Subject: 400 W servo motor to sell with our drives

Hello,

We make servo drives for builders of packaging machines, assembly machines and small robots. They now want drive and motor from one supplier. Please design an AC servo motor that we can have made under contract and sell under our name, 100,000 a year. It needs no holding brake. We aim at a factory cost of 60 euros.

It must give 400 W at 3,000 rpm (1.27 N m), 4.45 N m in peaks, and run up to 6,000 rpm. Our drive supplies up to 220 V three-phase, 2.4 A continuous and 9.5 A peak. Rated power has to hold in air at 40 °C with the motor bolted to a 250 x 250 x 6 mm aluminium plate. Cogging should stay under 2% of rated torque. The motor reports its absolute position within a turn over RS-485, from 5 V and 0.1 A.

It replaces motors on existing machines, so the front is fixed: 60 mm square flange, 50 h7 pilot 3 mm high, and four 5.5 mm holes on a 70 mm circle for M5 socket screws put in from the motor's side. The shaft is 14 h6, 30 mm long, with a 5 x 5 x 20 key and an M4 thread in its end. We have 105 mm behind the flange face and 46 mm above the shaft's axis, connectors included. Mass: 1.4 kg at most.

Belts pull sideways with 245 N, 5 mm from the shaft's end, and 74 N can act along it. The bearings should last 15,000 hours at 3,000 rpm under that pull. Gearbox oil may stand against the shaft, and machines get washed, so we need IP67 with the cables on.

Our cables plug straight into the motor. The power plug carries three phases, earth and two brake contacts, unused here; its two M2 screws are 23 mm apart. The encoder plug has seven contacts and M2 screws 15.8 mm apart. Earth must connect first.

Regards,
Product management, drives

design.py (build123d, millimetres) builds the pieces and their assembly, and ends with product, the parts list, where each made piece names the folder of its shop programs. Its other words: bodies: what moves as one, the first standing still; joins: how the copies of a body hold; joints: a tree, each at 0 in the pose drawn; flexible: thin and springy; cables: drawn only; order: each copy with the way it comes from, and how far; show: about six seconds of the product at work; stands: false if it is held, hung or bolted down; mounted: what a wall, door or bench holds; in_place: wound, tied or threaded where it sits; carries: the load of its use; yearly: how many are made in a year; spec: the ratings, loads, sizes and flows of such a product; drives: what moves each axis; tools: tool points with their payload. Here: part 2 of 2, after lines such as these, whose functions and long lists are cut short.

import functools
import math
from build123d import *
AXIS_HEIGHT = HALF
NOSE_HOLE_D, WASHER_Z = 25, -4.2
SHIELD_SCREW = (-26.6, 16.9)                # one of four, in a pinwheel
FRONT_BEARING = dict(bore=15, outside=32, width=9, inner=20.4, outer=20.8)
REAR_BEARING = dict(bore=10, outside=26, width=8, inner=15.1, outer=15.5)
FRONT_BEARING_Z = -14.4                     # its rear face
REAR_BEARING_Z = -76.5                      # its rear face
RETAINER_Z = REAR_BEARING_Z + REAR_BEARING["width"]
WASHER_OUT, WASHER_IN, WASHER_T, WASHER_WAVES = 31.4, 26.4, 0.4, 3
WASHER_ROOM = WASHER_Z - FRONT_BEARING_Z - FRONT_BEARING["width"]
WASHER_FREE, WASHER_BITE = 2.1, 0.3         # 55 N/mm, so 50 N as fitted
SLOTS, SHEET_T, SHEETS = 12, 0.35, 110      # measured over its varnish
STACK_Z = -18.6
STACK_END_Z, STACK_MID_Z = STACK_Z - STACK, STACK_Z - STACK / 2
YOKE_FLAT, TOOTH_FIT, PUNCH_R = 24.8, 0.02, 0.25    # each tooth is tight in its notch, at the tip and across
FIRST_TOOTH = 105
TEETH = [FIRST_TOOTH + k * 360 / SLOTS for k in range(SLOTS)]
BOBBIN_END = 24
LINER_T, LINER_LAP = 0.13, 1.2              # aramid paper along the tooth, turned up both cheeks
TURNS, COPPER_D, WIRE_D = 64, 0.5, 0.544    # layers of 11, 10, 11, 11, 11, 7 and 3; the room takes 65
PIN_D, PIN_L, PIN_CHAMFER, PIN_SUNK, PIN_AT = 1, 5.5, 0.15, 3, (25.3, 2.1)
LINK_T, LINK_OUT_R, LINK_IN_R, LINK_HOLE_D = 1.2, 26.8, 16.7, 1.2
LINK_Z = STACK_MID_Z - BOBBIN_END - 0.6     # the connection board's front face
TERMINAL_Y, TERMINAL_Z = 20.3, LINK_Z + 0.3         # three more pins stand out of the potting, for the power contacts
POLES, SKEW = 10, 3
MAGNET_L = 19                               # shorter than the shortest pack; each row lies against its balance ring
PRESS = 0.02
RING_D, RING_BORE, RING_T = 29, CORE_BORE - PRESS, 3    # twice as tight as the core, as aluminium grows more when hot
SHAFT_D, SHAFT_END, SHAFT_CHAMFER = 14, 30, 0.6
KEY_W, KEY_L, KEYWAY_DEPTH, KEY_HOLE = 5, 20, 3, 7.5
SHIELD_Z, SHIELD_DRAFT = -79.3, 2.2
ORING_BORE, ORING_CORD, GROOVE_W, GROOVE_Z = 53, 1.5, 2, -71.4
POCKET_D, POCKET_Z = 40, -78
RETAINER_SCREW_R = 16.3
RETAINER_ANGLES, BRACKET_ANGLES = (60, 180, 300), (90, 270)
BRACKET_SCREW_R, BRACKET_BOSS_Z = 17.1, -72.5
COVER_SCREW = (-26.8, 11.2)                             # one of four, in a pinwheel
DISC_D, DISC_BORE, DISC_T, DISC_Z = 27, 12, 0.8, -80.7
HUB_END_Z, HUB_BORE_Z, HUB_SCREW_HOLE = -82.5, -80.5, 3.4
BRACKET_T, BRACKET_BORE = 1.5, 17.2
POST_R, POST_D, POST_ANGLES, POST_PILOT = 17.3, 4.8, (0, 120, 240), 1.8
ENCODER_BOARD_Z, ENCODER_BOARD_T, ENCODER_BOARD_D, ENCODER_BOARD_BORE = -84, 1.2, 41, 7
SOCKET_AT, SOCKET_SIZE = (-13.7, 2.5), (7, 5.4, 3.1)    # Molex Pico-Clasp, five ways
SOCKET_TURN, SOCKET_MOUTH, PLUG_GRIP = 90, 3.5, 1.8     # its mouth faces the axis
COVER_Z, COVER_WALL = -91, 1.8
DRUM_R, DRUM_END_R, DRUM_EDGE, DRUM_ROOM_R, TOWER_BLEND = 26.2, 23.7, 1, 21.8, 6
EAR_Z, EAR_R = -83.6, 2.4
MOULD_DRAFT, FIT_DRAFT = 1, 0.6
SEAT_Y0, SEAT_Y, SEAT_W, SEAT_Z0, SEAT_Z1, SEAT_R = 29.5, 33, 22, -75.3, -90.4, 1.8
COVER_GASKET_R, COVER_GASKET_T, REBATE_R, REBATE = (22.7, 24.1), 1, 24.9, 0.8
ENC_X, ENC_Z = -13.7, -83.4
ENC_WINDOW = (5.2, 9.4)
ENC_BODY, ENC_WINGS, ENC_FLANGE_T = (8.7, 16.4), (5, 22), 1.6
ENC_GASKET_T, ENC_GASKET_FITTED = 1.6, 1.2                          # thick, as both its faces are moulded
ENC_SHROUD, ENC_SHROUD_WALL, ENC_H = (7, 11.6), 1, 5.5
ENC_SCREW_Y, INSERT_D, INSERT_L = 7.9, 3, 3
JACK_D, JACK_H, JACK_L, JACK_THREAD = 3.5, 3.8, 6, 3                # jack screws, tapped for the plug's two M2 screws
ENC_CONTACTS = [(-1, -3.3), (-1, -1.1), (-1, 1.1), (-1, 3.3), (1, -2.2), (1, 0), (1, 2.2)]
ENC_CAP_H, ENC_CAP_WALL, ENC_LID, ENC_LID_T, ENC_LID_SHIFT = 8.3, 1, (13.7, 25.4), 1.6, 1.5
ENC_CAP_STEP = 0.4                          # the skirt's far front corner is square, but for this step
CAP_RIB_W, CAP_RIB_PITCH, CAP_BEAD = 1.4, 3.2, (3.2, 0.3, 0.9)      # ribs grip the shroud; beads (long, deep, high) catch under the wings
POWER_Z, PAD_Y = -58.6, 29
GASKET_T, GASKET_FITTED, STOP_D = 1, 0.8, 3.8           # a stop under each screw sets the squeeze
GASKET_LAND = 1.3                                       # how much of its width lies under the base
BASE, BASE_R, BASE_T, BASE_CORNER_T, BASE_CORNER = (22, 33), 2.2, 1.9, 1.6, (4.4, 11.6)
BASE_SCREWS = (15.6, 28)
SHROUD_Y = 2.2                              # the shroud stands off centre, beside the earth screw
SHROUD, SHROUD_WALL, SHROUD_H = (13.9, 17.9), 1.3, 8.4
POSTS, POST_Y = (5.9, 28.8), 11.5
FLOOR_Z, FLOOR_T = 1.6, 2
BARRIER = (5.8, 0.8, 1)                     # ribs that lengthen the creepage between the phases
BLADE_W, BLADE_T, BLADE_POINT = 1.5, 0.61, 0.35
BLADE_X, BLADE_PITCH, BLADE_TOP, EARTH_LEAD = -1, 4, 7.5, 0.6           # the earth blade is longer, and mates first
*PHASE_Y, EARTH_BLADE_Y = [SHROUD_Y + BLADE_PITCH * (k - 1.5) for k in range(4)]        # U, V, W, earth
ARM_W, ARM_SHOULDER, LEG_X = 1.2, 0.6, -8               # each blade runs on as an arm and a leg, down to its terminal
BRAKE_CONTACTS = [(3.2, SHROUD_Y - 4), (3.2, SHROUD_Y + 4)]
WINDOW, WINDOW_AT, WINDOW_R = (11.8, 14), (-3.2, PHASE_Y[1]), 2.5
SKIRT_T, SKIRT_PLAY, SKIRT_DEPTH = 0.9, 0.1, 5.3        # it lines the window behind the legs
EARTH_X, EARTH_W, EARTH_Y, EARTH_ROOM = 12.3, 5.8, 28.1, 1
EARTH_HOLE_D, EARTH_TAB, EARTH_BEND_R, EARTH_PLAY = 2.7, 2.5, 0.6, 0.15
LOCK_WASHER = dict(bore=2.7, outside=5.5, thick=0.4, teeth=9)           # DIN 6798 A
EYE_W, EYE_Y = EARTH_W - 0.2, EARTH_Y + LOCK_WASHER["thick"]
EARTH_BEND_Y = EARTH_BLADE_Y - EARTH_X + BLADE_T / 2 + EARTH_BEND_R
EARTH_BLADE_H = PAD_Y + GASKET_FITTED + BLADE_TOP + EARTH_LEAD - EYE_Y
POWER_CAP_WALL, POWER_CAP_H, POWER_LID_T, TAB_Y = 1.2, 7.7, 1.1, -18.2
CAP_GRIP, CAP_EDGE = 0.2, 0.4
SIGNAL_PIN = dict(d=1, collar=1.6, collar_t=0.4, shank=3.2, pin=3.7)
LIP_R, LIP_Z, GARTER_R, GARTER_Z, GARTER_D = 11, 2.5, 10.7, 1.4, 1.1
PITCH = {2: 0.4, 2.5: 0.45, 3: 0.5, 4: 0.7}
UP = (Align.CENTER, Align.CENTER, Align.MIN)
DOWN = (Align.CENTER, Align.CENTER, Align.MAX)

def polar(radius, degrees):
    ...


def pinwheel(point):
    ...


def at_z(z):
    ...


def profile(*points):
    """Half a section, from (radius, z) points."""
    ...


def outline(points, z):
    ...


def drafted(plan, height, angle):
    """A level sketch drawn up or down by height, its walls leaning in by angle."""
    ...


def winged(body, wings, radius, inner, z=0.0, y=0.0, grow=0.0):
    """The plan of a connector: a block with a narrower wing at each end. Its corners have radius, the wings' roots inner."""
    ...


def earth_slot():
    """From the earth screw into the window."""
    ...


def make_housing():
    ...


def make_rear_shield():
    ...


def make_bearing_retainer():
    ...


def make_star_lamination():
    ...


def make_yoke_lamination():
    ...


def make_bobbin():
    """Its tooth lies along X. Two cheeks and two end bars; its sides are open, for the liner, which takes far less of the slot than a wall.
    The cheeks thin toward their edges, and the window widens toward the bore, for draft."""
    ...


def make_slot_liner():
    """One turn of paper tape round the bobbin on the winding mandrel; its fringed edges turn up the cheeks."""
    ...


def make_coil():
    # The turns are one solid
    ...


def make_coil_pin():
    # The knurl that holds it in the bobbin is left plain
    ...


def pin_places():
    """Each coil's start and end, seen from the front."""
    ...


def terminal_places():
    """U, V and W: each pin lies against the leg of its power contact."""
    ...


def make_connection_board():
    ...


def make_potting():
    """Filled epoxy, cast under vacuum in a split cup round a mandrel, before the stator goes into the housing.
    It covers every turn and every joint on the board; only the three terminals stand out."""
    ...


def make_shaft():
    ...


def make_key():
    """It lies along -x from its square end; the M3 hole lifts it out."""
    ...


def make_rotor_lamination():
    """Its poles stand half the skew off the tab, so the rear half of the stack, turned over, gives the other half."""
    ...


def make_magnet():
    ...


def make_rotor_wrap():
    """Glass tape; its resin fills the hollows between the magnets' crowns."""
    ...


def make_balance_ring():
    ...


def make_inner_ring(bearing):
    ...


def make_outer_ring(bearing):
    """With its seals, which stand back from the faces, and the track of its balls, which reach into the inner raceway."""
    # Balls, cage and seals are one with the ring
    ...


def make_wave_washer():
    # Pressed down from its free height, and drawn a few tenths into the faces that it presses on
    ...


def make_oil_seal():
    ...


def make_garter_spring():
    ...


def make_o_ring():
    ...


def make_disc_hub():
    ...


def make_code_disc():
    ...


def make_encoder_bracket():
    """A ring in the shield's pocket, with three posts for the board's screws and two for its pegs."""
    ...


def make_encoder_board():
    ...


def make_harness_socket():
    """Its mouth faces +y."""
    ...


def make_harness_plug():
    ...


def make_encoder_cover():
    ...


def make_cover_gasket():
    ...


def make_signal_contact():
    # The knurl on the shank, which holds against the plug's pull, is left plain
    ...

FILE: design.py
def power_contact_corners():
    """Along the shaft and up from the connector's foot: blade, shoulder, arm and leg."""
    rear, front, arm = BLADE_X - BLADE_W / 2, BLADE_X + BLADE_W / 2, EARTH_ROOM - ARM_W
    foot = TERMINAL_Y - 0.7 - PAD_Y - GASKET_FITTED
    return [(front, FLOOR_Z), (front, BLADE_TOP - 2 * BLADE_POINT), (front - BLADE_POINT, BLADE_TOP), (rear + BLADE_POINT, BLADE_TOP),
            (rear, BLADE_TOP - 2 * BLADE_POINT), (rear, FLOOR_Z), (rear - ARM_SHOULDER, FLOOR_Z), (rear - ARM_SHOULDER, EARTH_ROOM), (LEG_X, EARTH_ROOM),
            (LEG_X, foot), (LEG_X + ARM_W, foot), (LEG_X + ARM_W, arm), (front + ARM_SHOULDER, arm), (front + ARM_SHOULDER, FLOOR_Z)]


def make_power_contact():
    """One flat piece from the plug to the stator's terminal, pressed into the connector's floor from below up to its shoulder."""
    # The two barbs that the die cuts on the blade's root bite into the floor against the plug's push; here the root is left plain
    with BuildPart() as contact:
        with BuildSketch() as plan:
            add(outline(power_contact_corners(), 0))
            fillet([v for v in plan.vertices() if math.hypot(v.X - BLADE_X, v.Y - FLOOR_Z) > BLADE_W / 2 + 0.1], PUNCH_R)
        extrude(amount=BLADE_T, dir=(0, 0, 1))
    return contact.part


def make_earth_contact():
    """An eye on the housing's bare metal, square toward -y so that its slot clocks it, and a blade that rises through the connector's floor."""
    outer = EARTH_BEND_R + BLADE_T
    with BuildPart() as contact:
        with BuildSketch():
            Circle(EYE_W / 2)
            Rectangle(EYE_W, EARTH_TAB, align=(Align.CENTER, Align.MAX))
            with Locations((0, -EARTH_TAB)):
                Rectangle(EYE_W, EYE_W, align=(Align.CENTER, Align.MAX), mode=Mode.SUBTRACT)
            Rectangle(BLADE_W, -EARTH_BEND_Y, align=(Align.CENTER, Align.MAX))
            Circle(EARTH_HOLE_D / 2, mode=Mode.SUBTRACT)
        extrude(amount=BLADE_T)
        with BuildSketch(Plane.YZ):
            with Locations((EARTH_BEND_Y, outer)):
                Circle(outer)
                Circle(EARTH_BEND_R, mode=Mode.SUBTRACT)
                Rectangle(outer, outer, align=Align.MAX, mode=Mode.INTERSECT)
                with Locations((-outer, 0)):
                    Rectangle(BLADE_T, EARTH_BLADE_H - outer, align=Align.MIN)
        extrude(amount=BLADE_W / 2, both=True)
        chamfer(contact.edges().filter_by(Axis.Y).group_by(Axis.Z)[-1], BLADE_POINT)
    return contact.part


def contact_room(z, inset):
    """Under the power connector: over the window, less inset, under the shroud, and on to the earth screw."""
    with BuildSketch(at_z(z)) as room:
        with Locations(WINDOW_AT):
            RectangleRounded(WINDOW[0] - 2 * inset, WINDOW[1] - 2 * inset, WINDOW_R - inset)
        with Locations((0, SHROUD_Y)):
            RectangleRounded(*[side - 2 * SHROUD_WALL for side in SHROUD], WINDOW_R)
        add(earth_slot())
    return room.sketch


def make_power_connector():
    inside = [side - 2 * SHROUD_WALL for side in SHROUD]
    with BuildPart() as body:
        with BuildSketch():
            RectangleRounded(*BASE, BASE_R)
        extrude(amount=BASE_T, taper=MOULD_DRAFT)
        with BuildSketch(at_z(BASE_CORNER_T)):
            with GridLocations(2 * BASE_CORNER[0] + 10, 2 * BASE_CORNER[1] + 10, 2, 2):
                Rectangle(10, 10)
        extrude(amount=1, mode=Mode.SUBTRACT)
        add(drafted(winged(SHROUD, POSTS, 0.6, 2.4, BASE_T, SHROUD_Y), SHROUD_H - BASE_T, FIT_DRAFT))
        with BuildSketch(at_z(SHROUD_H)):
            with Locations((0, SHROUD_Y)):
                RectangleRounded(*inside, 1)
                with Locations((inside[0] / 2, 0)):
                    Rectangle(2, 2, mode=Mode.SUBTRACT)     # the key that turns the plug one way
        extrude(amount=FLOOR_Z + FLOOR_T - SHROUD_H, taper=MOULD_DRAFT, mode=Mode.SUBTRACT)
        extrude(contact_room(0, SKIRT_PLAY + SKIRT_T), amount=EARTH_ROOM, mode=Mode.SUBTRACT)
        with BuildSketch(at_z(EARTH_ROOM)):
            with Locations((0, SHROUD_Y)):
                RectangleRounded(inside[0] - 0.2, inside[1] - 0.2, WINDOW_R)
        extrude(amount=FLOOR_Z - EARTH_ROOM, taper=MOULD_DRAFT, mode=Mode.SUBTRACT)
        with BuildSketch(mode=Mode.PRIVATE) as skirt:
            with Locations(WINDOW_AT):
                for inset, mode in ((SKIRT_PLAY, Mode.ADD), (SKIRT_PLAY + SKIRT_T, Mode.SUBTRACT)):
                    RectangleRounded(WINDOW[0] - 2 * inset, WINDOW[1] - 2 * inset, WINDOW_R - inset, mode=mode)
            split(bisect_by=Plane.YZ.offset(LEG_X + ARM_W), keep=Keep.BOTTOM)
        add(drafted(skirt.sketch, -SKIRT_DEPTH, FIT_DRAFT))
        with Locations(*[(-inside[0] / 2 - 0.2, y + BLADE_PITCH / 2, FLOOR_Z + FLOOR_T) for y in PHASE_Y]):
            Box(*BARRIER, align=(Align.MIN, Align.CENTER, Align.MIN))
        for places, play in ((PHASE_Y, -PRESS / 2), ([EARTH_BLADE_Y], EARTH_PLAY)):
            with Locations(*[(BLADE_X, y, FLOOR_Z) for y in places]):
                Box(BLADE_W + 2 * play, BLADE_T + 2 * play, FLOOR_T, align=UP, mode=Mode.SUBTRACT)
        with Locations(*BRAKE_CONTACTS):
            Hole((SIGNAL_PIN["d"] - PRESS) / 2)
        with GridLocations(*BASE_SCREWS, 2, 2):
            Cylinder(STOP_D / 2, GASKET_FITTED, align=DOWN)
            Hole(1.1)
        with Locations((0, SHROUD_Y - POST_Y, SHROUD_H), (0, SHROUD_Y + POST_Y, SHROUD_H)):
            Cylinder(INSERT_D / 2, INSERT_L + 2, align=DOWN, mode=Mode.SUBTRACT)
    return body.part


def make_power_gasket():
    """A narrow frame with an eye round each stop, soft enough for the connector's thin base to press it all round."""
    eye = STOP_D / 2 + 0.1
    with BuildPart() as gasket:
        with BuildSketch(mode=Mode.PRIVATE) as opening:
            Rectangle(*[side - 2 * GASKET_LAND for side in BASE])
            with GridLocations(*BASE_SCREWS, 2, 2):
                Circle(eye + GASKET_LAND, mode=Mode.SUBTRACT)
            fillet(opening.vertices(), 0.5)
        with BuildSketch():
            RectangleRounded(BASE[0] + 0.5, BASE[1] + 0.5, BASE_R + 0.25)
            add(opening.sketch, mode=Mode.SUBTRACT)
            with GridLocations(*BASE_SCREWS, 2, 2):
                Circle(eye, mode=Mode.SUBTRACT)
        extrude(amount=GASKET_T)
    return gasket.part


def make_power_cap():
    """A soft cap over shroud and posts, with a tab to pull it off by."""
    lid = POWER_CAP_H - POWER_LID_T
    with BuildPart() as cap:
        with BuildSketch(at_z(lid)):
            add(winged(SHROUD, POSTS, 0.6, 2.4, grow=POWER_CAP_WALL))
            with Locations((0, TAB_Y)):
                RectangleRounded(POSTS[0] + 2 * POWER_CAP_WALL, 8, 1, align=(Align.CENTER, Align.MIN))
        extrude(amount=POWER_LID_T)
        fillet(cap.edges().group_by(Axis.Z)[-1], CAP_EDGE)
        add(drafted(winged(SHROUD, POSTS, 0.6, 2.4, lid, grow=POWER_CAP_WALL), -lid, FIT_DRAFT))
        add(drafted(winged(SHROUD, POSTS, 0.6, 2.4, grow=-CAP_GRIP), lid, FIT_DRAFT), mode=Mode.SUBTRACT)
    return cap.part


def make_encoder_connector():
    inside = [side - 2 * ENC_SHROUD_WALL for side in ENC_SHROUD]
    with BuildPart() as body:
        add(drafted(winged(ENC_BODY, ENC_WINGS, 0.6, 0), ENC_FLANGE_T, FIT_DRAFT))
        with BuildSketch(at_z(ENC_FLANGE_T)):
            RectangleRounded(*ENC_SHROUD, 1.5)
            RectangleRounded(*inside, 0.5, mode=Mode.SUBTRACT)
            with GridLocations(0, inside[1], 1, 2):
                with Locations((inside[0] / 2, 0)):
                    Rectangle(1.8, 1.8, rotation=45)        # two keys that turn the plug one way
            RectangleRounded(*ENC_SHROUD, 1.5, mode=Mode.INTERSECT)
        extrude(amount=ENC_H - ENC_FLANGE_T, taper=FIT_DRAFT)
        with Locations(*ENC_CONTACTS):
            Hole((SIGNAL_PIN["d"] - PRESS) / 2)
        with GridLocations(0, 2 * ENC_SCREW_Y, 1, 2):
            Cylinder(STOP_D / 2, ENC_GASKET_FITTED, align=DOWN)
            Hole(1.1)
    return body.part


def make_encoder_gasket():
    with BuildPart() as gasket:
        with BuildSketch():
            RectangleRounded(ENC_BODY[0] - 0.5, ENC_BODY[1] - 0.6, 0.6)
            RectangleRounded(*ENC_WINDOW, 1, mode=Mode.SUBTRACT)
            with GridLocations(0, 2 * ENC_SCREW_Y, 1, 2):
                Circle(STOP_D / 2 + 0.1, mode=Mode.SUBTRACT)
        extrude(amount=ENC_GASKET_T)
    return gasket.part


def make_encoder_cap():
    """A soft cap; its lid stands out in front as a tab. Ribs grip the shroud, and a bead catches under each of the connector's wings."""
    lid, wall_x, wall_y = ENC_CAP_H - ENC_LID_T, ENC_BODY[0] / 2, ENC_WINGS[1] / 2
    rib_x, rib_z = ENC_SHROUD[0] / 2 - CAP_GRIP, ENC_GASKET_FITTED + ENC_FLANGE_T + 0.2
    with BuildPart() as cap:
        add(drafted(winged(ENC_BODY, ENC_WINGS, 0.6, 0, lid, grow=ENC_CAP_WALL), -lid, FIT_DRAFT))
        with BuildSketch(at_z(lid), mode=Mode.PRIVATE) as corner:
            with Locations((wall_x + ENC_CAP_WALL - ENC_CAP_STEP, wall_y + ENC_CAP_WALL)):
                RectangleRounded(wall_x, wall_x, 0.6, align=Align.MAX)
        add(drafted(corner.sketch, -lid, FIT_DRAFT))
        with BuildSketch(at_z(lid)):
            with Locations((ENC_LID_SHIFT - 0.1, 0)):
                RectangleRounded(ENC_LID[0] + 0.1, ENC_LID[1], 2)
        extrude(amount=ENC_LID_T, taper=2)
        fillet(cap.edges().group_by(Axis.Z)[-1], CAP_EDGE)
        with BuildSketch(mode=Mode.PRIVATE) as room:
            add(winged(ENC_BODY, ENC_WINGS, 0.6, 0, grow=-CAP_GRIP))
            with Locations((wall_x - ENC_CAP_STEP - CAP_GRIP, wall_y - CAP_GRIP)):
                RectangleRounded(wall_x, wall_x, 0.6, align=Align.MAX)
        add(drafted(room.sketch, lid + 0.1, FIT_DRAFT), mode=Mode.SUBTRACT)
        with BuildSketch(Plane.XZ, mode=Mode.PRIVATE) as rib:
            Polygon((wall_x, rib_z), (wall_x, lid + 0.2), (rib_x - 0.05, lid + 0.2), (rib_x, rib_z + 0.6), align=None)
        with BuildSketch(Plane.YZ, mode=Mode.PRIVATE) as bead:
            tip = wall_y - CAP_GRIP - CAP_BEAD[1]
            Polygon((wall_y, ENC_GASKET_FITTED - CAP_BEAD[2] - 0.2), (wall_y, ENC_GASKET_FITTED), (tip, ENC_GASKET_FITTED), (tip, ENC_GASKET_FITTED - 0.3), align=None)
        one_rib = extrude(rib.sketch, amount=CAP_RIB_W / 2, both=True, mode=Mode.PRIVATE)
        one_bead = extrude(bead.sketch, amount=CAP_BEAD[0] / 2, both=True, mode=Mode.PRIVATE)
        with PolarLocations(0, 2):
            add(one_bead)
            with GridLocations(0, CAP_RIB_PITCH, 1, 3):
                add(one_rib)
    return cap.part


def make_lock_washer():
    """Pressed flat; its teeth bite into the earth contact and the housing's bare metal."""
    with BuildPart() as washer:
        with BuildSketch():
            Circle(LOCK_WASHER["outside"] / 2)
            Circle(LOCK_WASHER["bore"] / 2, mode=Mode.SUBTRACT)
            with PolarLocations(LOCK_WASHER["outside"] / 2, LOCK_WASHER["teeth"]):
                Rectangle(1.4, 0.4, mode=Mode.SUBTRACT)
        extrude(amount=LOCK_WASHER["thick"])
    return washer.part


# ------------------------------------------------------------------ screws
def screw(size, length, head, drive):
    """head: (radius, z) points from under the head to its top; drive: "cross" or a hexagon's flats."""
    top, tip = head[-1][1], 0.12 * size
    with BuildPart() as part:
        revolve(profile((0, -length), (size / 2 - tip, -length), (size / 2, tip - length), (size / 2, 0), *head, (0, top)), Axis.Z)
        with BuildSketch(at_z(top)):
            if drive == "cross":
                Rectangle(size * 1.05, size * 0.25)
                Rectangle(size * 0.25, size * 1.05)
            else:
                RegularPolygon(drive / 2, 6, major_radius=False)
        extrude(amount=-0.55 * top, mode=Mode.SUBTRACT)
    return part.part


def cap_screw(size, length):
    across, key = {2.5: (4.5, 2), 3: (5.5, 2.5)}[size]
    return screw(size, length, [(across / 2, 0), (across / 2, 0.9 * size), (across / 2 - 0.1 * size, size)], key)


def button_screw(size, length):
    across, high, key = {2.5: (4.7, 1.4, 1.5), 3: (5.7, 1.65, 2)}[size]
    return screw(size, length, [(across / 2, 0), (across / 2, 0.15 * high), (0.455 * across, 0.4 * high), (0.21 * across, high)], key)


def pan_screw(size, length, across, high):
    return screw(size, length, [(across / 2, 0), (across / 2, 0.55 * high), (0.44 * across, 0.85 * high), (0.33 * across, high)], "cross")


def make_jack_screw():
    """It holds the encoder connector down, and its slotted head is tapped for a screw of the plug."""
    with BuildPart() as jack:
        revolve(profile((0, -JACK_L), (0.75, -JACK_L), (1, 0.25 - JACK_L), (1, 0), (JACK_D / 2, 0), (JACK_D / 2, JACK_H), (1.2, JACK_H), (1, JACK_H - 0.2),
                        (1, JACK_H - JACK_THREAD), (0, JACK_H - JACK_THREAD)), Axis.Z)
        with Locations((0, 0, JACK_H)):
            Box(JACK_D + 1, 0.5, 0.6, align=DOWN, mode=Mode.SUBTRACT)
    return jack.part


def make_insert():
    with BuildPart() as insert:
        Cylinder(INSERT_D / 2, INSERT_L, align=DOWN)
        Hole(1)
    return insert.part


# ------------------------------------------------------------------ places
MOTOR = Location(Plane((0, 0, AXIS_HEIGHT), x_dir=(0, 1, 0), z_dir=(1, 0, 0)))
REARWARD = Rot(0, 180, 0)
POWER = Pos(POWER_Z, 0, AXIS_HEIGHT + PAD_Y + GASKET_FITTED)
ENCODER = Pos(ENC_Z, ENC_X, AXIS_HEIGHT + SEAT_Y + ENC_GASKET_FITTED)
EARTH = Pos(POWER_Z + BLADE_X, EARTH_X, AXIS_HEIGHT)
BOARD_TOP_Z = ENCODER_BOARD_Z - ENCODER_BOARD_T
SHEET_Z = [STACK_Z - (k + 1) * SHEET_T for k in range(SHEETS)]
MAGNET_PLACES = [(z, k * 360 / POLES + side * SKEW / 2) for z, side in ((STACK_Z - MAGNET_L, 1), (STACK_END_Z, -1)) for k in range(POLES)]


def on_axis(z, angle=0.0):
    return MOTOR * Pos(Z=z) * Rot(Z=angle)


def from_behind(point, z):
    return MOTOR * Pos(*point, z) * REARWARD


if __name__ == "__main__":
    star, yoke, rotor_sheet, magnet = make_star_lamination(), make_yoke_lamination(), make_rotor_lamination(), make_magnet()
    bobbin, liner, coil, coil_pin, ring = make_bobbin(), make_slot_liner(), make_coil(), make_coil_pin(), make_balance_ring()
    power_contact, signal_contact, insert, jack_screw = make_power_contact(), make_signal_contact(), make_insert(), make_jack_screw()
    shield_screw, cover_screw = cap_screw(3, 12), cap_screw(2.5, 8)
    retainer_screw, bracket_screw = button_screw(2.5, 12), button_screw(2.5, 6)
    board_screw, connector_screw = pan_screw(2.2, 6.5, 4.2, 1.8), pan_screw(2, 5, 3.5, 1.3)
    assembly = Compound(children=[
        MOTOR * make_housing(),  # Housing-1
        MOTOR * make_rear_shield(),  # Rear shield-1
        MOTOR * make_encoder_cover(),  # Encoder cover-1
        *[on_axis(z, FIRST_TOOTH) * star for z in SHEET_Z],  # Star lamination
        *[on_axis(z, FIRST_TOOTH) * yoke for z in SHEET_Z],  # Yoke lamination
        *[on_axis(STACK_MID_Z, a) * bobbin for a in TEETH],  # Bobbin
        *[on_axis(STACK_MID_Z, a) * liner for a in TEETH],  # Slot liner
        *[on_axis(STACK_MID_Z, a) * coil for a in TEETH],  # Coil
        *[from_behind(p, STACK_MID_Z - BOBBIN_END + PIN_SUNK) * coil_pin for p in pin_places()],  # Coil pin
        *[from_behind(p, TERMINAL_Z) * coil_pin for p in terminal_places()],  # Coil pin
        on_axis(LINK_Z - LINK_T) * make_connection_board(),  # Connection board-1
        MOTOR * make_potting(),  # Potting-1
        MOTOR * make_shaft(),  # Shaft-1
        Pos(SHAFT_END, 0, AXIS_HEIGHT + SHAFT_D / 2 - KEYWAY_DEPTH) * make_key(),  # Key-1
        *[(on_axis(z) if k < SHEETS // 2 else from_behind((0, 0), z + SHEET_T)) * rotor_sheet for k, z in enumerate(SHEET_Z)],  # Rotor lamination
        *[on_axis(*place) * magnet for place in MAGNET_PLACES],  # Magnet
        on_axis(STACK_END_Z) * make_rotor_wrap(),  # Rotor wrap-1
        *[on_axis(z) * ring for z in (STACK_Z, STACK_END_Z - RING_T)],  # Balance ring
        on_axis(FRONT_BEARING_Z) * make_inner_ring(FRONT_BEARING),  # Front bearing inner ring-1
        on_axis(FRONT_BEARING_Z) * make_outer_ring(FRONT_BEARING),  # Front bearing outer ring-1
        on_axis(REAR_BEARING_Z) * make_inner_ring(REAR_BEARING),  # Rear bearing inner ring-1
        on_axis(REAR_BEARING_Z) * make_outer_ring(REAR_BEARING),  # Rear bearing outer ring-1
        on_axis(WASHER_Z - WASHER_ROOM - WASHER_BITE / 2) * make_wave_washer(),  # Wave washer-1
        on_axis(RETAINER_Z) * make_bearing_retainer(),  # Bearing retainer-1
        *[from_behind(polar(RETAINER_SCREW_R, a), POCKET_Z) * retainer_screw for a in RETAINER_ANGLES],  # Retainer screw
        on_axis(GROOVE_Z - GROOVE_W / 2) * make_o_ring(),  # O-ring-1
        *[from_behind(p, SHIELD_Z) * shield_screw for p in pinwheel(SHIELD_SCREW)],  # Shield screw
        MOTOR * make_oil_seal(),  # Oil seal-1
        on_axis(GARTER_Z) * make_garter_spring(),  # Garter spring-1
        MOTOR * make_encoder_bracket(),  # Encoder bracket-1
        *[from_behind(polar(BRACKET_SCREW_R, a), POCKET_Z - BRACKET_T) * bracket_screw for a in BRACKET_ANGLES],  # Bracket screw
        MOTOR * make_disc_hub(),  # Disc hub-1
        on_axis(DISC_Z - DISC_T) * make_code_disc(),  # Code disc-1
        from_behind((0, 0), HUB_END_Z) * button_screw(3, 8),  # Hub screw-1
        from_behind((0, 0), ENCODER_BOARD_Z) * make_encoder_board(),  # Encoder board-1
        *[from_behind(polar(POST_R, a), BOARD_TOP_Z) * board_screw for a in POST_ANGLES],  # Board screw
        from_behind(SOCKET_AT, BOARD_TOP_Z) * Rot(Z=SOCKET_TURN) * make_harness_socket(),  # Harness socket-1
        from_behind(SOCKET_AT, BOARD_TOP_Z) * Rot(Z=SOCKET_TURN) * make_harness_plug(),  # Harness plug-1
        on_axis(SHIELD_Z - REBATE / 2 - COVER_GASKET_T / 2) * make_cover_gasket(),  # Cover gasket-1
        *[from_behind(p, EAR_Z) * cover_screw for p in pinwheel(COVER_SCREW)],  # Cover screw
        ENCODER * Pos(Z=-(ENC_GASKET_T + ENC_GASKET_FITTED) / 2) * make_encoder_gasket(),  # Encoder gasket-1
        ENCODER * make_encoder_connector(),  # Encoder connector-1
        *[ENCODER * Pos(*p, ENC_FLANGE_T) * signal_contact for p in ENC_CONTACTS],  # Signal contact
        *[ENCODER * Pos(0, side * ENC_SCREW_Y, -ENC_GASKET_FITTED) * insert for side in (-1, 1)],  # Insert
        *[ENCODER * Pos(0, side * ENC_SCREW_Y, ENC_FLANGE_T) * jack_screw for side in (-1, 1)],  # Jack screw
        ENCODER * Pos(Z=-ENC_GASKET_FITTED) * make_encoder_cap(),  # Encoder cap-1
        POWER * Pos(Z=-(GASKET_T + GASKET_FITTED) / 2) * make_power_gasket(),  # Power gasket-1
        POWER * make_power_connector(),  # Power connector-1
        *[POWER * Pos(Y=y + BLADE_T / 2) * Rot(X=90) * power_contact for y in PHASE_Y],  # Power contact
        *[POWER * Pos(*p, FLOOR_Z + FLOOR_T) * signal_contact for p in BRAKE_CONTACTS],  # Signal contact
        *[POWER * Pos(0, SHROUD_Y + side * POST_Y, SHROUD_H) * insert for side in (-1, 1)],  # Insert

        *[POWER * Pos(Z=BASE_CORNER_T) * place * Rot(Z=20) * connector_screw for place in GridLocations(*BASE_SCREWS, 2, 2)],  # Connector screw
        POWER * Pos(0, SHROUD_Y, BASE_T) * make_power_cap(),  # Power cap-1
        EARTH * Pos(Z=EARTH_Y) * make_lock_washer(),  # Lock washer-1
        EARTH * Pos(Z=EYE_Y) * make_earth_contact(),  # Earth contact-1
        EARTH * Pos(Z=EYE_Y + BLADE_T) * button_screw(2.5, 4),  # Earth screw-1
    ])


def copies(name, count, first=1):
    return [f"{name}-{k}" for k in range(first, first + count)]


def world(x, y, z):
    """A point of the motor's frame in the product's."""
    return [z, x, y + AXIS_HEIGHT]


def put(names, way, travel):
    return {"put": [names] if isinstance(names, str) else names, "from": way, "travel": travel}


def stacked(names):
    """Laminations bond to each other by their baked varnish."""
    return [[a, b, "glue"] for a, b in zip(names, names[1:])]


def wire(d, colour, *points):
    return {"d": d, "finish": f"{colour} plastic", "through": [["frame", *p] for p in points]}


def signal_lead(contact, way, colour):
    """From an encoder contact down through the tower, and in a loop behind the board to a way of the plug: the cover lifts off far enough to unplug it."""
    x, y = ENC_CONTACTS[contact - 1]
    side, loop_z = way - 3, COVER_Z + COVER_WALL + 1.3
    lane = ENC_X + side
    return wire(0.7, colour, (world(ENC_X + y, SEAT_Y + ENC_GASKET_FITTED + ENC_FLANGE_T - SIGNAL_PIN["shank"], ENC_Z + x), BELOW),
                (world(lane, math.sqrt(DRUM_ROOM_R ** 2 - lane ** 2), BOARD_TOP_Z), [-0.55, 0, -1]),
                (world(-7, 10.6 + 0.8 * side, loop_z), [0, 1, 0]), (world(1 + 0.8 * side, 6.6, loop_z), BELOW),
                (world(SOCKET_AT[0] + SOCKET_MOUTH + PLUG_GRIP, SOCKET_AT[1] - side, BOARD_TOP_Z - SOCKET_SIZE[2] / 2), [0, -1, 0]))


FRONT, REAR, ABOVE, BELOW = [1, 0, 0], [-1, 0, 0], [0, 0, 1], [0, 0, -1]
STARS, YOKES, CORES = (copies(f"{kind} lamination", SHEETS) for kind in ("Star", "Yoke", "Rotor"))
MAGNETS, PINS = copies("Magnet", 2 * POLES), copies("Coil pin", 2 * SLOTS)
BOBBINS, LINERS, COILS = copies("Bobbin", SLOTS), copies("Slot liner", SLOTS), copies("Coil", SLOTS)
TERMINALS, PHASES = copies("Coil pin", 3, 2 * SLOTS + 1), copies("Power contact", 3)
PACKS = {"star": STARS, "yoke": YOKES, "front core": CORES[:SHEETS // 2], "rear core": CORES[SHEETS // 2:]}
SEAL = "rotary shaft seal 14 x 38 x 5 FKM with garter spring"
HARNESS = "Molex Pico-Clasp 5-way connector 50 V 1 A, -40 to 105 C"

product = {
    "name": "AC servo motor 400 W",
    "yearly": 100000,
    "pieces": {
        "Housing": {"folder": "housing", "material": "aluminium A380", "finish": "#34363a paint"},
        "Rear shield": {"folder": "rear_shield", "material": "aluminium A380", "finish": "#34363a paint"},
        "Encoder cover": {"folder": "encoder_cover", "material": "PBT-GF30 V0", "finish": "#33363d plastic"},
        # The laminations' strip comes from the mill insulated on both sides with a bonding varnish
        "Star lamination": {"folder": "star_lamination", "material": "electrical steel M270-35A", "finish": "steel"},
        "Yoke lamination": {"folder": "yoke_lamination", "material": "electrical steel M270-35A", "finish": "steel"},
        "Rotor lamination": {"folder": "rotor_lamination", "material": "electrical steel M270-35A", "finish": "steel"},
        # The bobbins bear the heat of a class F winding, and the soldering of their pins
        "Bobbin": {"folder": "bobbin", "material": "PPS-GF40", "finish": "#cdbf9f plastic"},
        "Slot liner": {"bought": f"fringed aramid paper tape {LINER_T} mm class H, self-adhesive", "material": "card", "finish": "#e8dfc4 plastic", "grams": 0.1},
        "Coil": {"bought": f"enamelled copper winding wire {COPPER_D} mm class H, {TURNS} turns", "material": "copper", "finish": "copper", "grams": 11.3},
        "Coil pin": {"folder": "coil_pin", "material": "brass C260", "finish": "tin"},
        "Connection board": {"folder": "connection_board", "material": "FR4", "finish": "green plastic"},
        "Potting": {"bought": "filled epoxy potting resin class F", "material": "resin", "finish": "#5a4632 plastic", "grams": 21},
        "Shaft": {"folder": "shaft", "material": "steel C45", "finish": "steel"},
        "Key": {"bought": "DIN 6885 parallel key 5x5x20, one round end, M3 jacking hole", "material": "steel C45", "finish": "steel", "grams": 3.5},
        "Magnet": {"bought": "sintered NdFeB N48SH arc magnet, nickel plated", "material": "steel", "finish": "nickel", "grams": 2.9},
        "Rotor wrap": {"bought": "glass fibre banding tape with epoxy resin", "material": "resin", "finish": "#cfc9a8 plastic", "grams": 4.4},
        "Balance ring": {"folder": "balance_ring", "material": "aluminium 6061-T6", "finish": "aluminium"},
        "Front bearing inner ring": {"bought": "BEARING 6002"},
        "Front bearing outer ring": {"bought": "BEARING 6002"},
        "Rear bearing inner ring": {"bought": "BEARING 6000"},
        "Rear bearing outer ring": {"bought": "BEARING 6000"},
        "Wave washer": {"bought": f"bearing preload wave washer {WASHER_IN} x {WASHER_OUT} x {WASHER_T}, free height {WASHER_FREE}", "material": "spring steel",
                        "finish": "blackened steel", "grams": 0.7, "flexible": True},
        "Bearing retainer": {"folder": "bearing_retainer", "material": "structural steel S355", "finish": "zinc steel"},
        "Retainer screw": {"bought": "ISO7380 M2.5x12"},
        "O-ring": {"bought": "ORING 53x1.5", "material": "rubber FKM"},
        "Shield screw": {"bought": "ISO4762 M3x12", "finish": "blackened steel"},
        "Oil seal": {"bought": SEAL, "material": "rubber FKM", "finish": "black rubber", "grams": 6},
        "Garter spring": {"bought": SEAL, "material": "stainless steel 304", "finish": "steel", "grams": 0.3},
        "Encoder bracket": {"folder": "encoder_bracket", "material": "PPS-GF40", "finish": "black plastic"},
        "Bracket screw": {"bought": "ISO7380 M2.5x6"},
        "Disc hub": {"folder": "disc_hub", "material": "aluminium 6061-T6", "finish": "aluminium"},
        "Code disc": {"bought": "reflective chromium on glass code disc 27 x 12 x 0.8", "material": "glass", "finish": "clear", "grams": 0.9},
        "Hub screw": {"bought": "ISO7380 M3x8"},
        "Encoder board": {"folder": "encoder_board", "material": "FR4", "finish": "green plastic"},
        "Board screw": {"bought": "TAPPING 2.2x6.5"},
        "Harness socket": {"bought": f"{HARNESS}, socket 202396-0507", "material": "PA6", "finish": "white plastic", "grams": 0.1},
        "Harness plug": {"bought": f"{HARNESS}, plug 501330-0500", "material": "PA6", "finish": "white plastic", "grams": 0.1},
        "Cover gasket": {"folder": "cover_gasket", "material": "rubber FKM", "finish": "black rubber"},
        "Cover screw": {"bought": "ISO4762 M2.5x8", "finish": "blackened steel"},
        "Encoder gasket": {"folder": "encoder_gasket", "material": "silicone", "finish": "white rubber"},
        "Encoder connector": {"folder": "encoder_connector", "material": "PBT-GF30 V0", "finish": "black plastic"},
        "Signal contact": {"folder": "signal_contact", "material": "brass C260", "finish": "gold"},
        "Insert": {"bought": "INSERT M2x3"},
        "Connector screw": {"bought": "JIS B1111 pan head screw M2x5, cross recess", "material": "steel", "finish": "blackened steel", "grams": 0.2,
                            "threads": [{"male": True, "d": 2, "pitch": PITCH[2], "from": [0, 0, 0], "to": [0, 0, -5]}]},
        "Jack screw": {"bought": f"slotted jack screw M2x{JACK_L}, head {JACK_D} x {JACK_H} tapped M2", "material": "stainless steel 303", "finish": "steel", "grams": 0.35,
                       "threads": [{"male": True, "d": 2, "pitch": PITCH[2], "from": [0, 0, 0], "to": [0, 0, -JACK_L]},
                                   {"male": False, "d": 2, "pitch": PITCH[2], "from": [0, 0, JACK_H], "to": [0, 0, JACK_H - JACK_THREAD]}]},
        "Encoder cap": {"folder": "encoder_cap", "material": "TPE", "finish": "#3c3f47 plastic"},
        "Power gasket": {"folder": "power_gasket", "material": "silicone", "finish": "white rubber"},
        "Power connector": {"folder": "power_connector", "material": "PBT-GF30 V0", "finish": "#26282c plastic"},
        "Power contact": {"folder": "power_contact", "material": "brass C260", "finish": "gold"},
        "Power cap": {"folder": "power_cap", "material": "TPE", "finish": "#3c3f47 plastic"},
        "Lock washer": {"bought": "DIN 6798 A toothed lock washer M2.5", "material": "spring steel", "finish": "zinc steel", "grams": 0.05},
        "Earth contact": {"folder": "earth_contact", "material": "brass C260", "finish": "gold"},
        "Earth screw": {"bought": "ISO7380 M2.5x4"},
    },
    "bodies": {
        "frame": ["Housing-1"],
        "rotor": ["Shaft-1", "Key-1", *CORES, *MAGNETS, "Rotor wrap-1", *copies("Balance ring", 2), "Front bearing inner ring-1",
                  "Rear bearing inner ring-1", "Disc hub-1", "Code disc-1", "Hub screw-1"],
    },
    "joins": [
        *[join for pack in PACKS.values() for join in stacked(pack)],
        # The yoke is pressed on the star, and the housing, at 200 C, is shrunk on the yoke: 40 N m at the least when the motor is hot
        *[[star_sheet, yoke_sheet, "press"] for star_sheet, yoke_sheet in zip(STARS, YOKES)],
        *[[sheet, "Housing-1", "press"] for sheet in YOKES],
        *[[sheet, "Shaft-1", "press"] for sheet in CORES],      # the fit centres them; their tabs carry the torque
        *[[pin, BOBBINS[k // 2], "press"] for k, pin in enumerate(PINS)],
        *[[pin, COILS[k // 2], "solder"] for k, pin in enumerate(PINS)],
        *[[pin, "Connection board-1", "solder"] for pin in (*PINS, *TERMINALS)],
        *[[pin, contact, "solder"] for pin, contact in zip(TERMINALS, PHASES)],
        *[[paper, frame, "glue"] for paper, frame in zip(LINERS, BOBBINS)],
        *[[name, "Potting-1", "glue"] for name in (*BOBBINS, *COILS, STARS[0], YOKES[-1])],
        ["Balance ring-1", CORES[0], "glue"], ["Balance ring-2", CORES[-1], "glue"],
        # Each magnet is glued on its half of the core, between two ribs
        *[[name, f"Balance ring-{k // POLES + 1}", "glue"] for k, name in enumerate(MAGNETS)],
        *[[name, "Rotor wrap-1", "glue"] for name in MAGNETS],
        *[[name, "Shaft-1", "press"] for name in (*copies("Balance ring", 2), "Front bearing inner ring-1", "Rear bearing inner ring-1", "Disc hub-1")],
        ["Key-1", "Shaft-1", "press"],              # the keyway grips its two flanks only
        ["Oil seal-1", "Housing-1", "press"],
        ["Code disc-1", "Disc hub-1", "glue"],
        # Every machine screw but the earth screw has thread locker; only the one that turns with the shaft is listed
        ["Hub screw-1", "Shaft-1", "glue"],
        ["Harness socket-1", "Encoder board-1", "solder"],
        ["Harness plug-1", "Harness socket-1", "press"],        # its friction lock
        # The contacts are knurled or barbed and pressed in, the caps stretch on, and the inserts are sunk in hot
        *[[name, "Encoder connector-1", "press"] for name in (*copies("Signal contact", 7), "Encoder cap-1")],
        *[[name, "Encoder cover-1", "press"] for name in copies("Insert", 2)],
        *[[name, "Power connector-1", "press"] for name in (*PHASES, *copies("Signal contact", 2, 8), *copies("Insert", 2, 3), "Power cap-1")],
    ],
    "joints": [{"name": "shaft", "type": "hinge", "on": "frame", "moves": "rotor", "at": world(0, 0, 0), "axis": FRONT}],
    # 256 turns and 2.2 ohm a phase give 0.53 N m/A with the magnets at 110 C: 1.27 N m at 2.4 A, and 4.45 N m at 9.5 A as the iron saturates; 6000 rpm at the most.
    "drives": [{"joint": "shaft", "by": [STARS[SHEETS // 4], "Magnet-1"], "rated": 1.27, "peak": 4.45, "speed": 36000, "brake": False}],
    # The payload is the rated side load on the shaft's end, 245 N
    "tools": [{"on": "Shaft-1", "at": world(0, 0, SHAFT_END - 5), "payload_kg": 25}],
    # Motor rail: the drive in its cabinet gives up to 220 V three-phase, 2.4 A rated, 9.5 A peak. Power contacts 1, 2, 3 (U, V, W; 0.7 mm2 of brass) reach
    #   through the window to three pins of the connection board, which links four coils in series in each phase and makes the star point. Contact 4 is
    #   earth, with a screw of its own in the housing. Contacts 5 and 6 are for a brake, and stay free.
    # Encoder rail: the drive gives 5 V, 0.1 A on encoder contacts 3 and 4; 1 and 2 are RS-485 data, 7 is the shield. The harness plugs into J1 of the
    #   encoder board, which makes 3.3 V for its sensor, controller and line driver.
    # Fuse, stop button, torque removal and overload trip belong to the drive.
    "cables": [
        signal_lead(1, 1, "white"), signal_lead(2, 2, "orange"), signal_lead(3, 3, "brown"), signal_lead(4, 5, "blue"), signal_lead(7, 4, "grey"),
    ],
    # The sheets gather in the die's choke and are baked into packs; the wrap is cured, and the rotor magnetised and balanced. The press holds the potted stator
    # by its three terminals, which clocks it in the hot housing. The power contacts are soldered to them from the open rear, before the rotor goes in.
    # The disc goes on last of what turns, save the key: it is centred under a microscope to 0.003 as the shaft runs in its own bearings, and fixed by UV glue; the rest of
    # its error and the poles' angle are measured against a master encoder and kept in the board's memory. Only the moves are listed
    "order": [
        *[{"group": name, "steps": [{"put": pack[:1]}, *[put(sheet, REAR, 3) for sheet in pack[1:]]]} for name, pack in PACKS.items()],
        *[{"group": f"coil {k + 1}", "steps": [{"put": [BOBBINS[k]]}, put(PINS[2 * k:2 * k + 2], REAR, 8),
                                               {"put": [LINERS[k]], "in_place": "wound"}, {"put": [COILS[k]], "in_place": "wound"}]} for k in range(SLOTS)],
        {"group": "connection board", "steps": [{"put": ["Connection board-1"]}, put(TERMINALS, REAR, 4)]},
        {"group": "stator", "steps": [
            {"put": ["@star"]}, *[put(f"@coil {k + 1}", [0, *polar(1, angle)], 12) for k, angle in enumerate(TEETH)],
            put("@yoke", FRONT, 47), put("@connection board", REAR, 8), {"put": ["Potting-1"], "in_place": "poured"}]},
        {"group": "rotor", "steps": [
            {"put": ["Shaft-1"]}, put("Balance ring-1", REAR, 67), put("@front core", REAR, 64), put("@rear core", REAR, 45), put("Balance ring-2", REAR, 25),
            *[put(name, [0, *polar(1, angle)], 6) for name, (_, angle) in zip(MAGNETS, MAGNET_PLACES)],
            {"put": ["Rotor wrap-1"], "in_place": "wound"},
            put(["Front bearing inner ring-1", "Front bearing outer ring-1"], FRONT, 50),
            put("Bearing retainer-1", REAR, 18),
            put(["Rear bearing inner ring-1", "Rear bearing outer ring-1"], REAR, 15),
            put("Rear shield-1", REAR, 15), put(copies("Retainer screw", 3), REAR, 16),
            # The hub is pressed on with the shaft standing on its output end on the anvil, so that no ball takes the force
            put("Disc hub-1", REAR, 10), put("Hub screw-1", REAR, 12), {"put": ["O-ring-1"], "in_place": "opened"}]},
        {"group": "power connector", "steps": [
            {"put": ["Power connector-1"]}, put(PHASES, BELOW, 14), put(copies("Signal contact", 2, 8), ABOVE, 10), put(copies("Insert", 2, 3), ABOVE, 6)]},
        {"group": "encoder connector", "steps": [{"put": ["Encoder connector-1"]}, put(copies("Signal contact", 7), ABOVE, 8)]},
        {"group": "encoder board", "steps": [{"put": ["Encoder board-1"]}, put("Harness socket-1", REAR, 4)]},
        {"group": "cover", "steps": [
            {"put": ["Encoder cover-1"]}, put(copies("Insert", 2), ABOVE, 6), put("Encoder gasket-1", ABOVE, 4),
            put("@encoder connector", ABOVE, 6), put(copies("Jack screw", 2), ABOVE, 12)]},
        {"put": ["Housing-1"]}, put("@stator", REAR, 64),
        put("Power gasket-1", ABOVE, 5), put("Lock washer-1", ABOVE, 5), put("Earth contact-1", ABOVE, 5), put("Earth screw-1", ABOVE, 8),
        put("@power connector", ABOVE, 20), put(copies("Connector screw", 4), ABOVE, 14),
        put("Wave washer-1", REAR, 74), put("@rotor", REAR, 108),
        put(copies("Shield screw", 4), REAR, 15), put(["Oil seal-1", "Garter spring-1"], FRONT, 36),
        put("Encoder bracket-1", REAR, 6), put(copies("Bracket screw", 2), REAR, 12),
        put("Code disc-1", REAR, 8), put("@encoder board", REAR, 5), put(copies("Board screw", 3), REAR, 10),
        put("Cover gasket-1", REAR, 12), put("Harness plug-1", [0, 1, 0], 4), put("@cover", REAR, 15), put(copies("Cover screw", 4), REAR, 16),
        put("Key-1", ABOVE, 6), put("Power cap-1", ABOVE, 9), put("Encoder cap-1", ABOVE, 9),
    ],
    "show": [{"move": {"shaft": 90}, "seconds": 0.6}, {"move": {"shaft": 180}, "seconds": 0.6},
             {"move": {"shaft": 1260}, "seconds": 3, "steady": True}, {"move": {"shaft": 720}, "seconds": 1.8}],
    "carries": [{"on": ["Shaft-1"], "newtons": 245}],
    "stands": False,
    "mounted": ["Housing-1"],
    "spec": {"size": [121, 60, 71.3], "grams": 1200, "volts": 220, "watts": 400, "ip": 67, "mates": [["Housing-1", "PCD 70"], ["Shaft-1", "M4"]],
             "loads": [{"on": "Shaft-1", "newtons": 245, "way": BELOW, "at": world(0, 0, SHAFT_END - 5)},
                       {"on": "Shaft-1", "newtons": 74, "way": REAR, "at": world(0, 0, SHAFT_END)}, {"joint": "shaft", "newton_metres": 4.45}]},
}
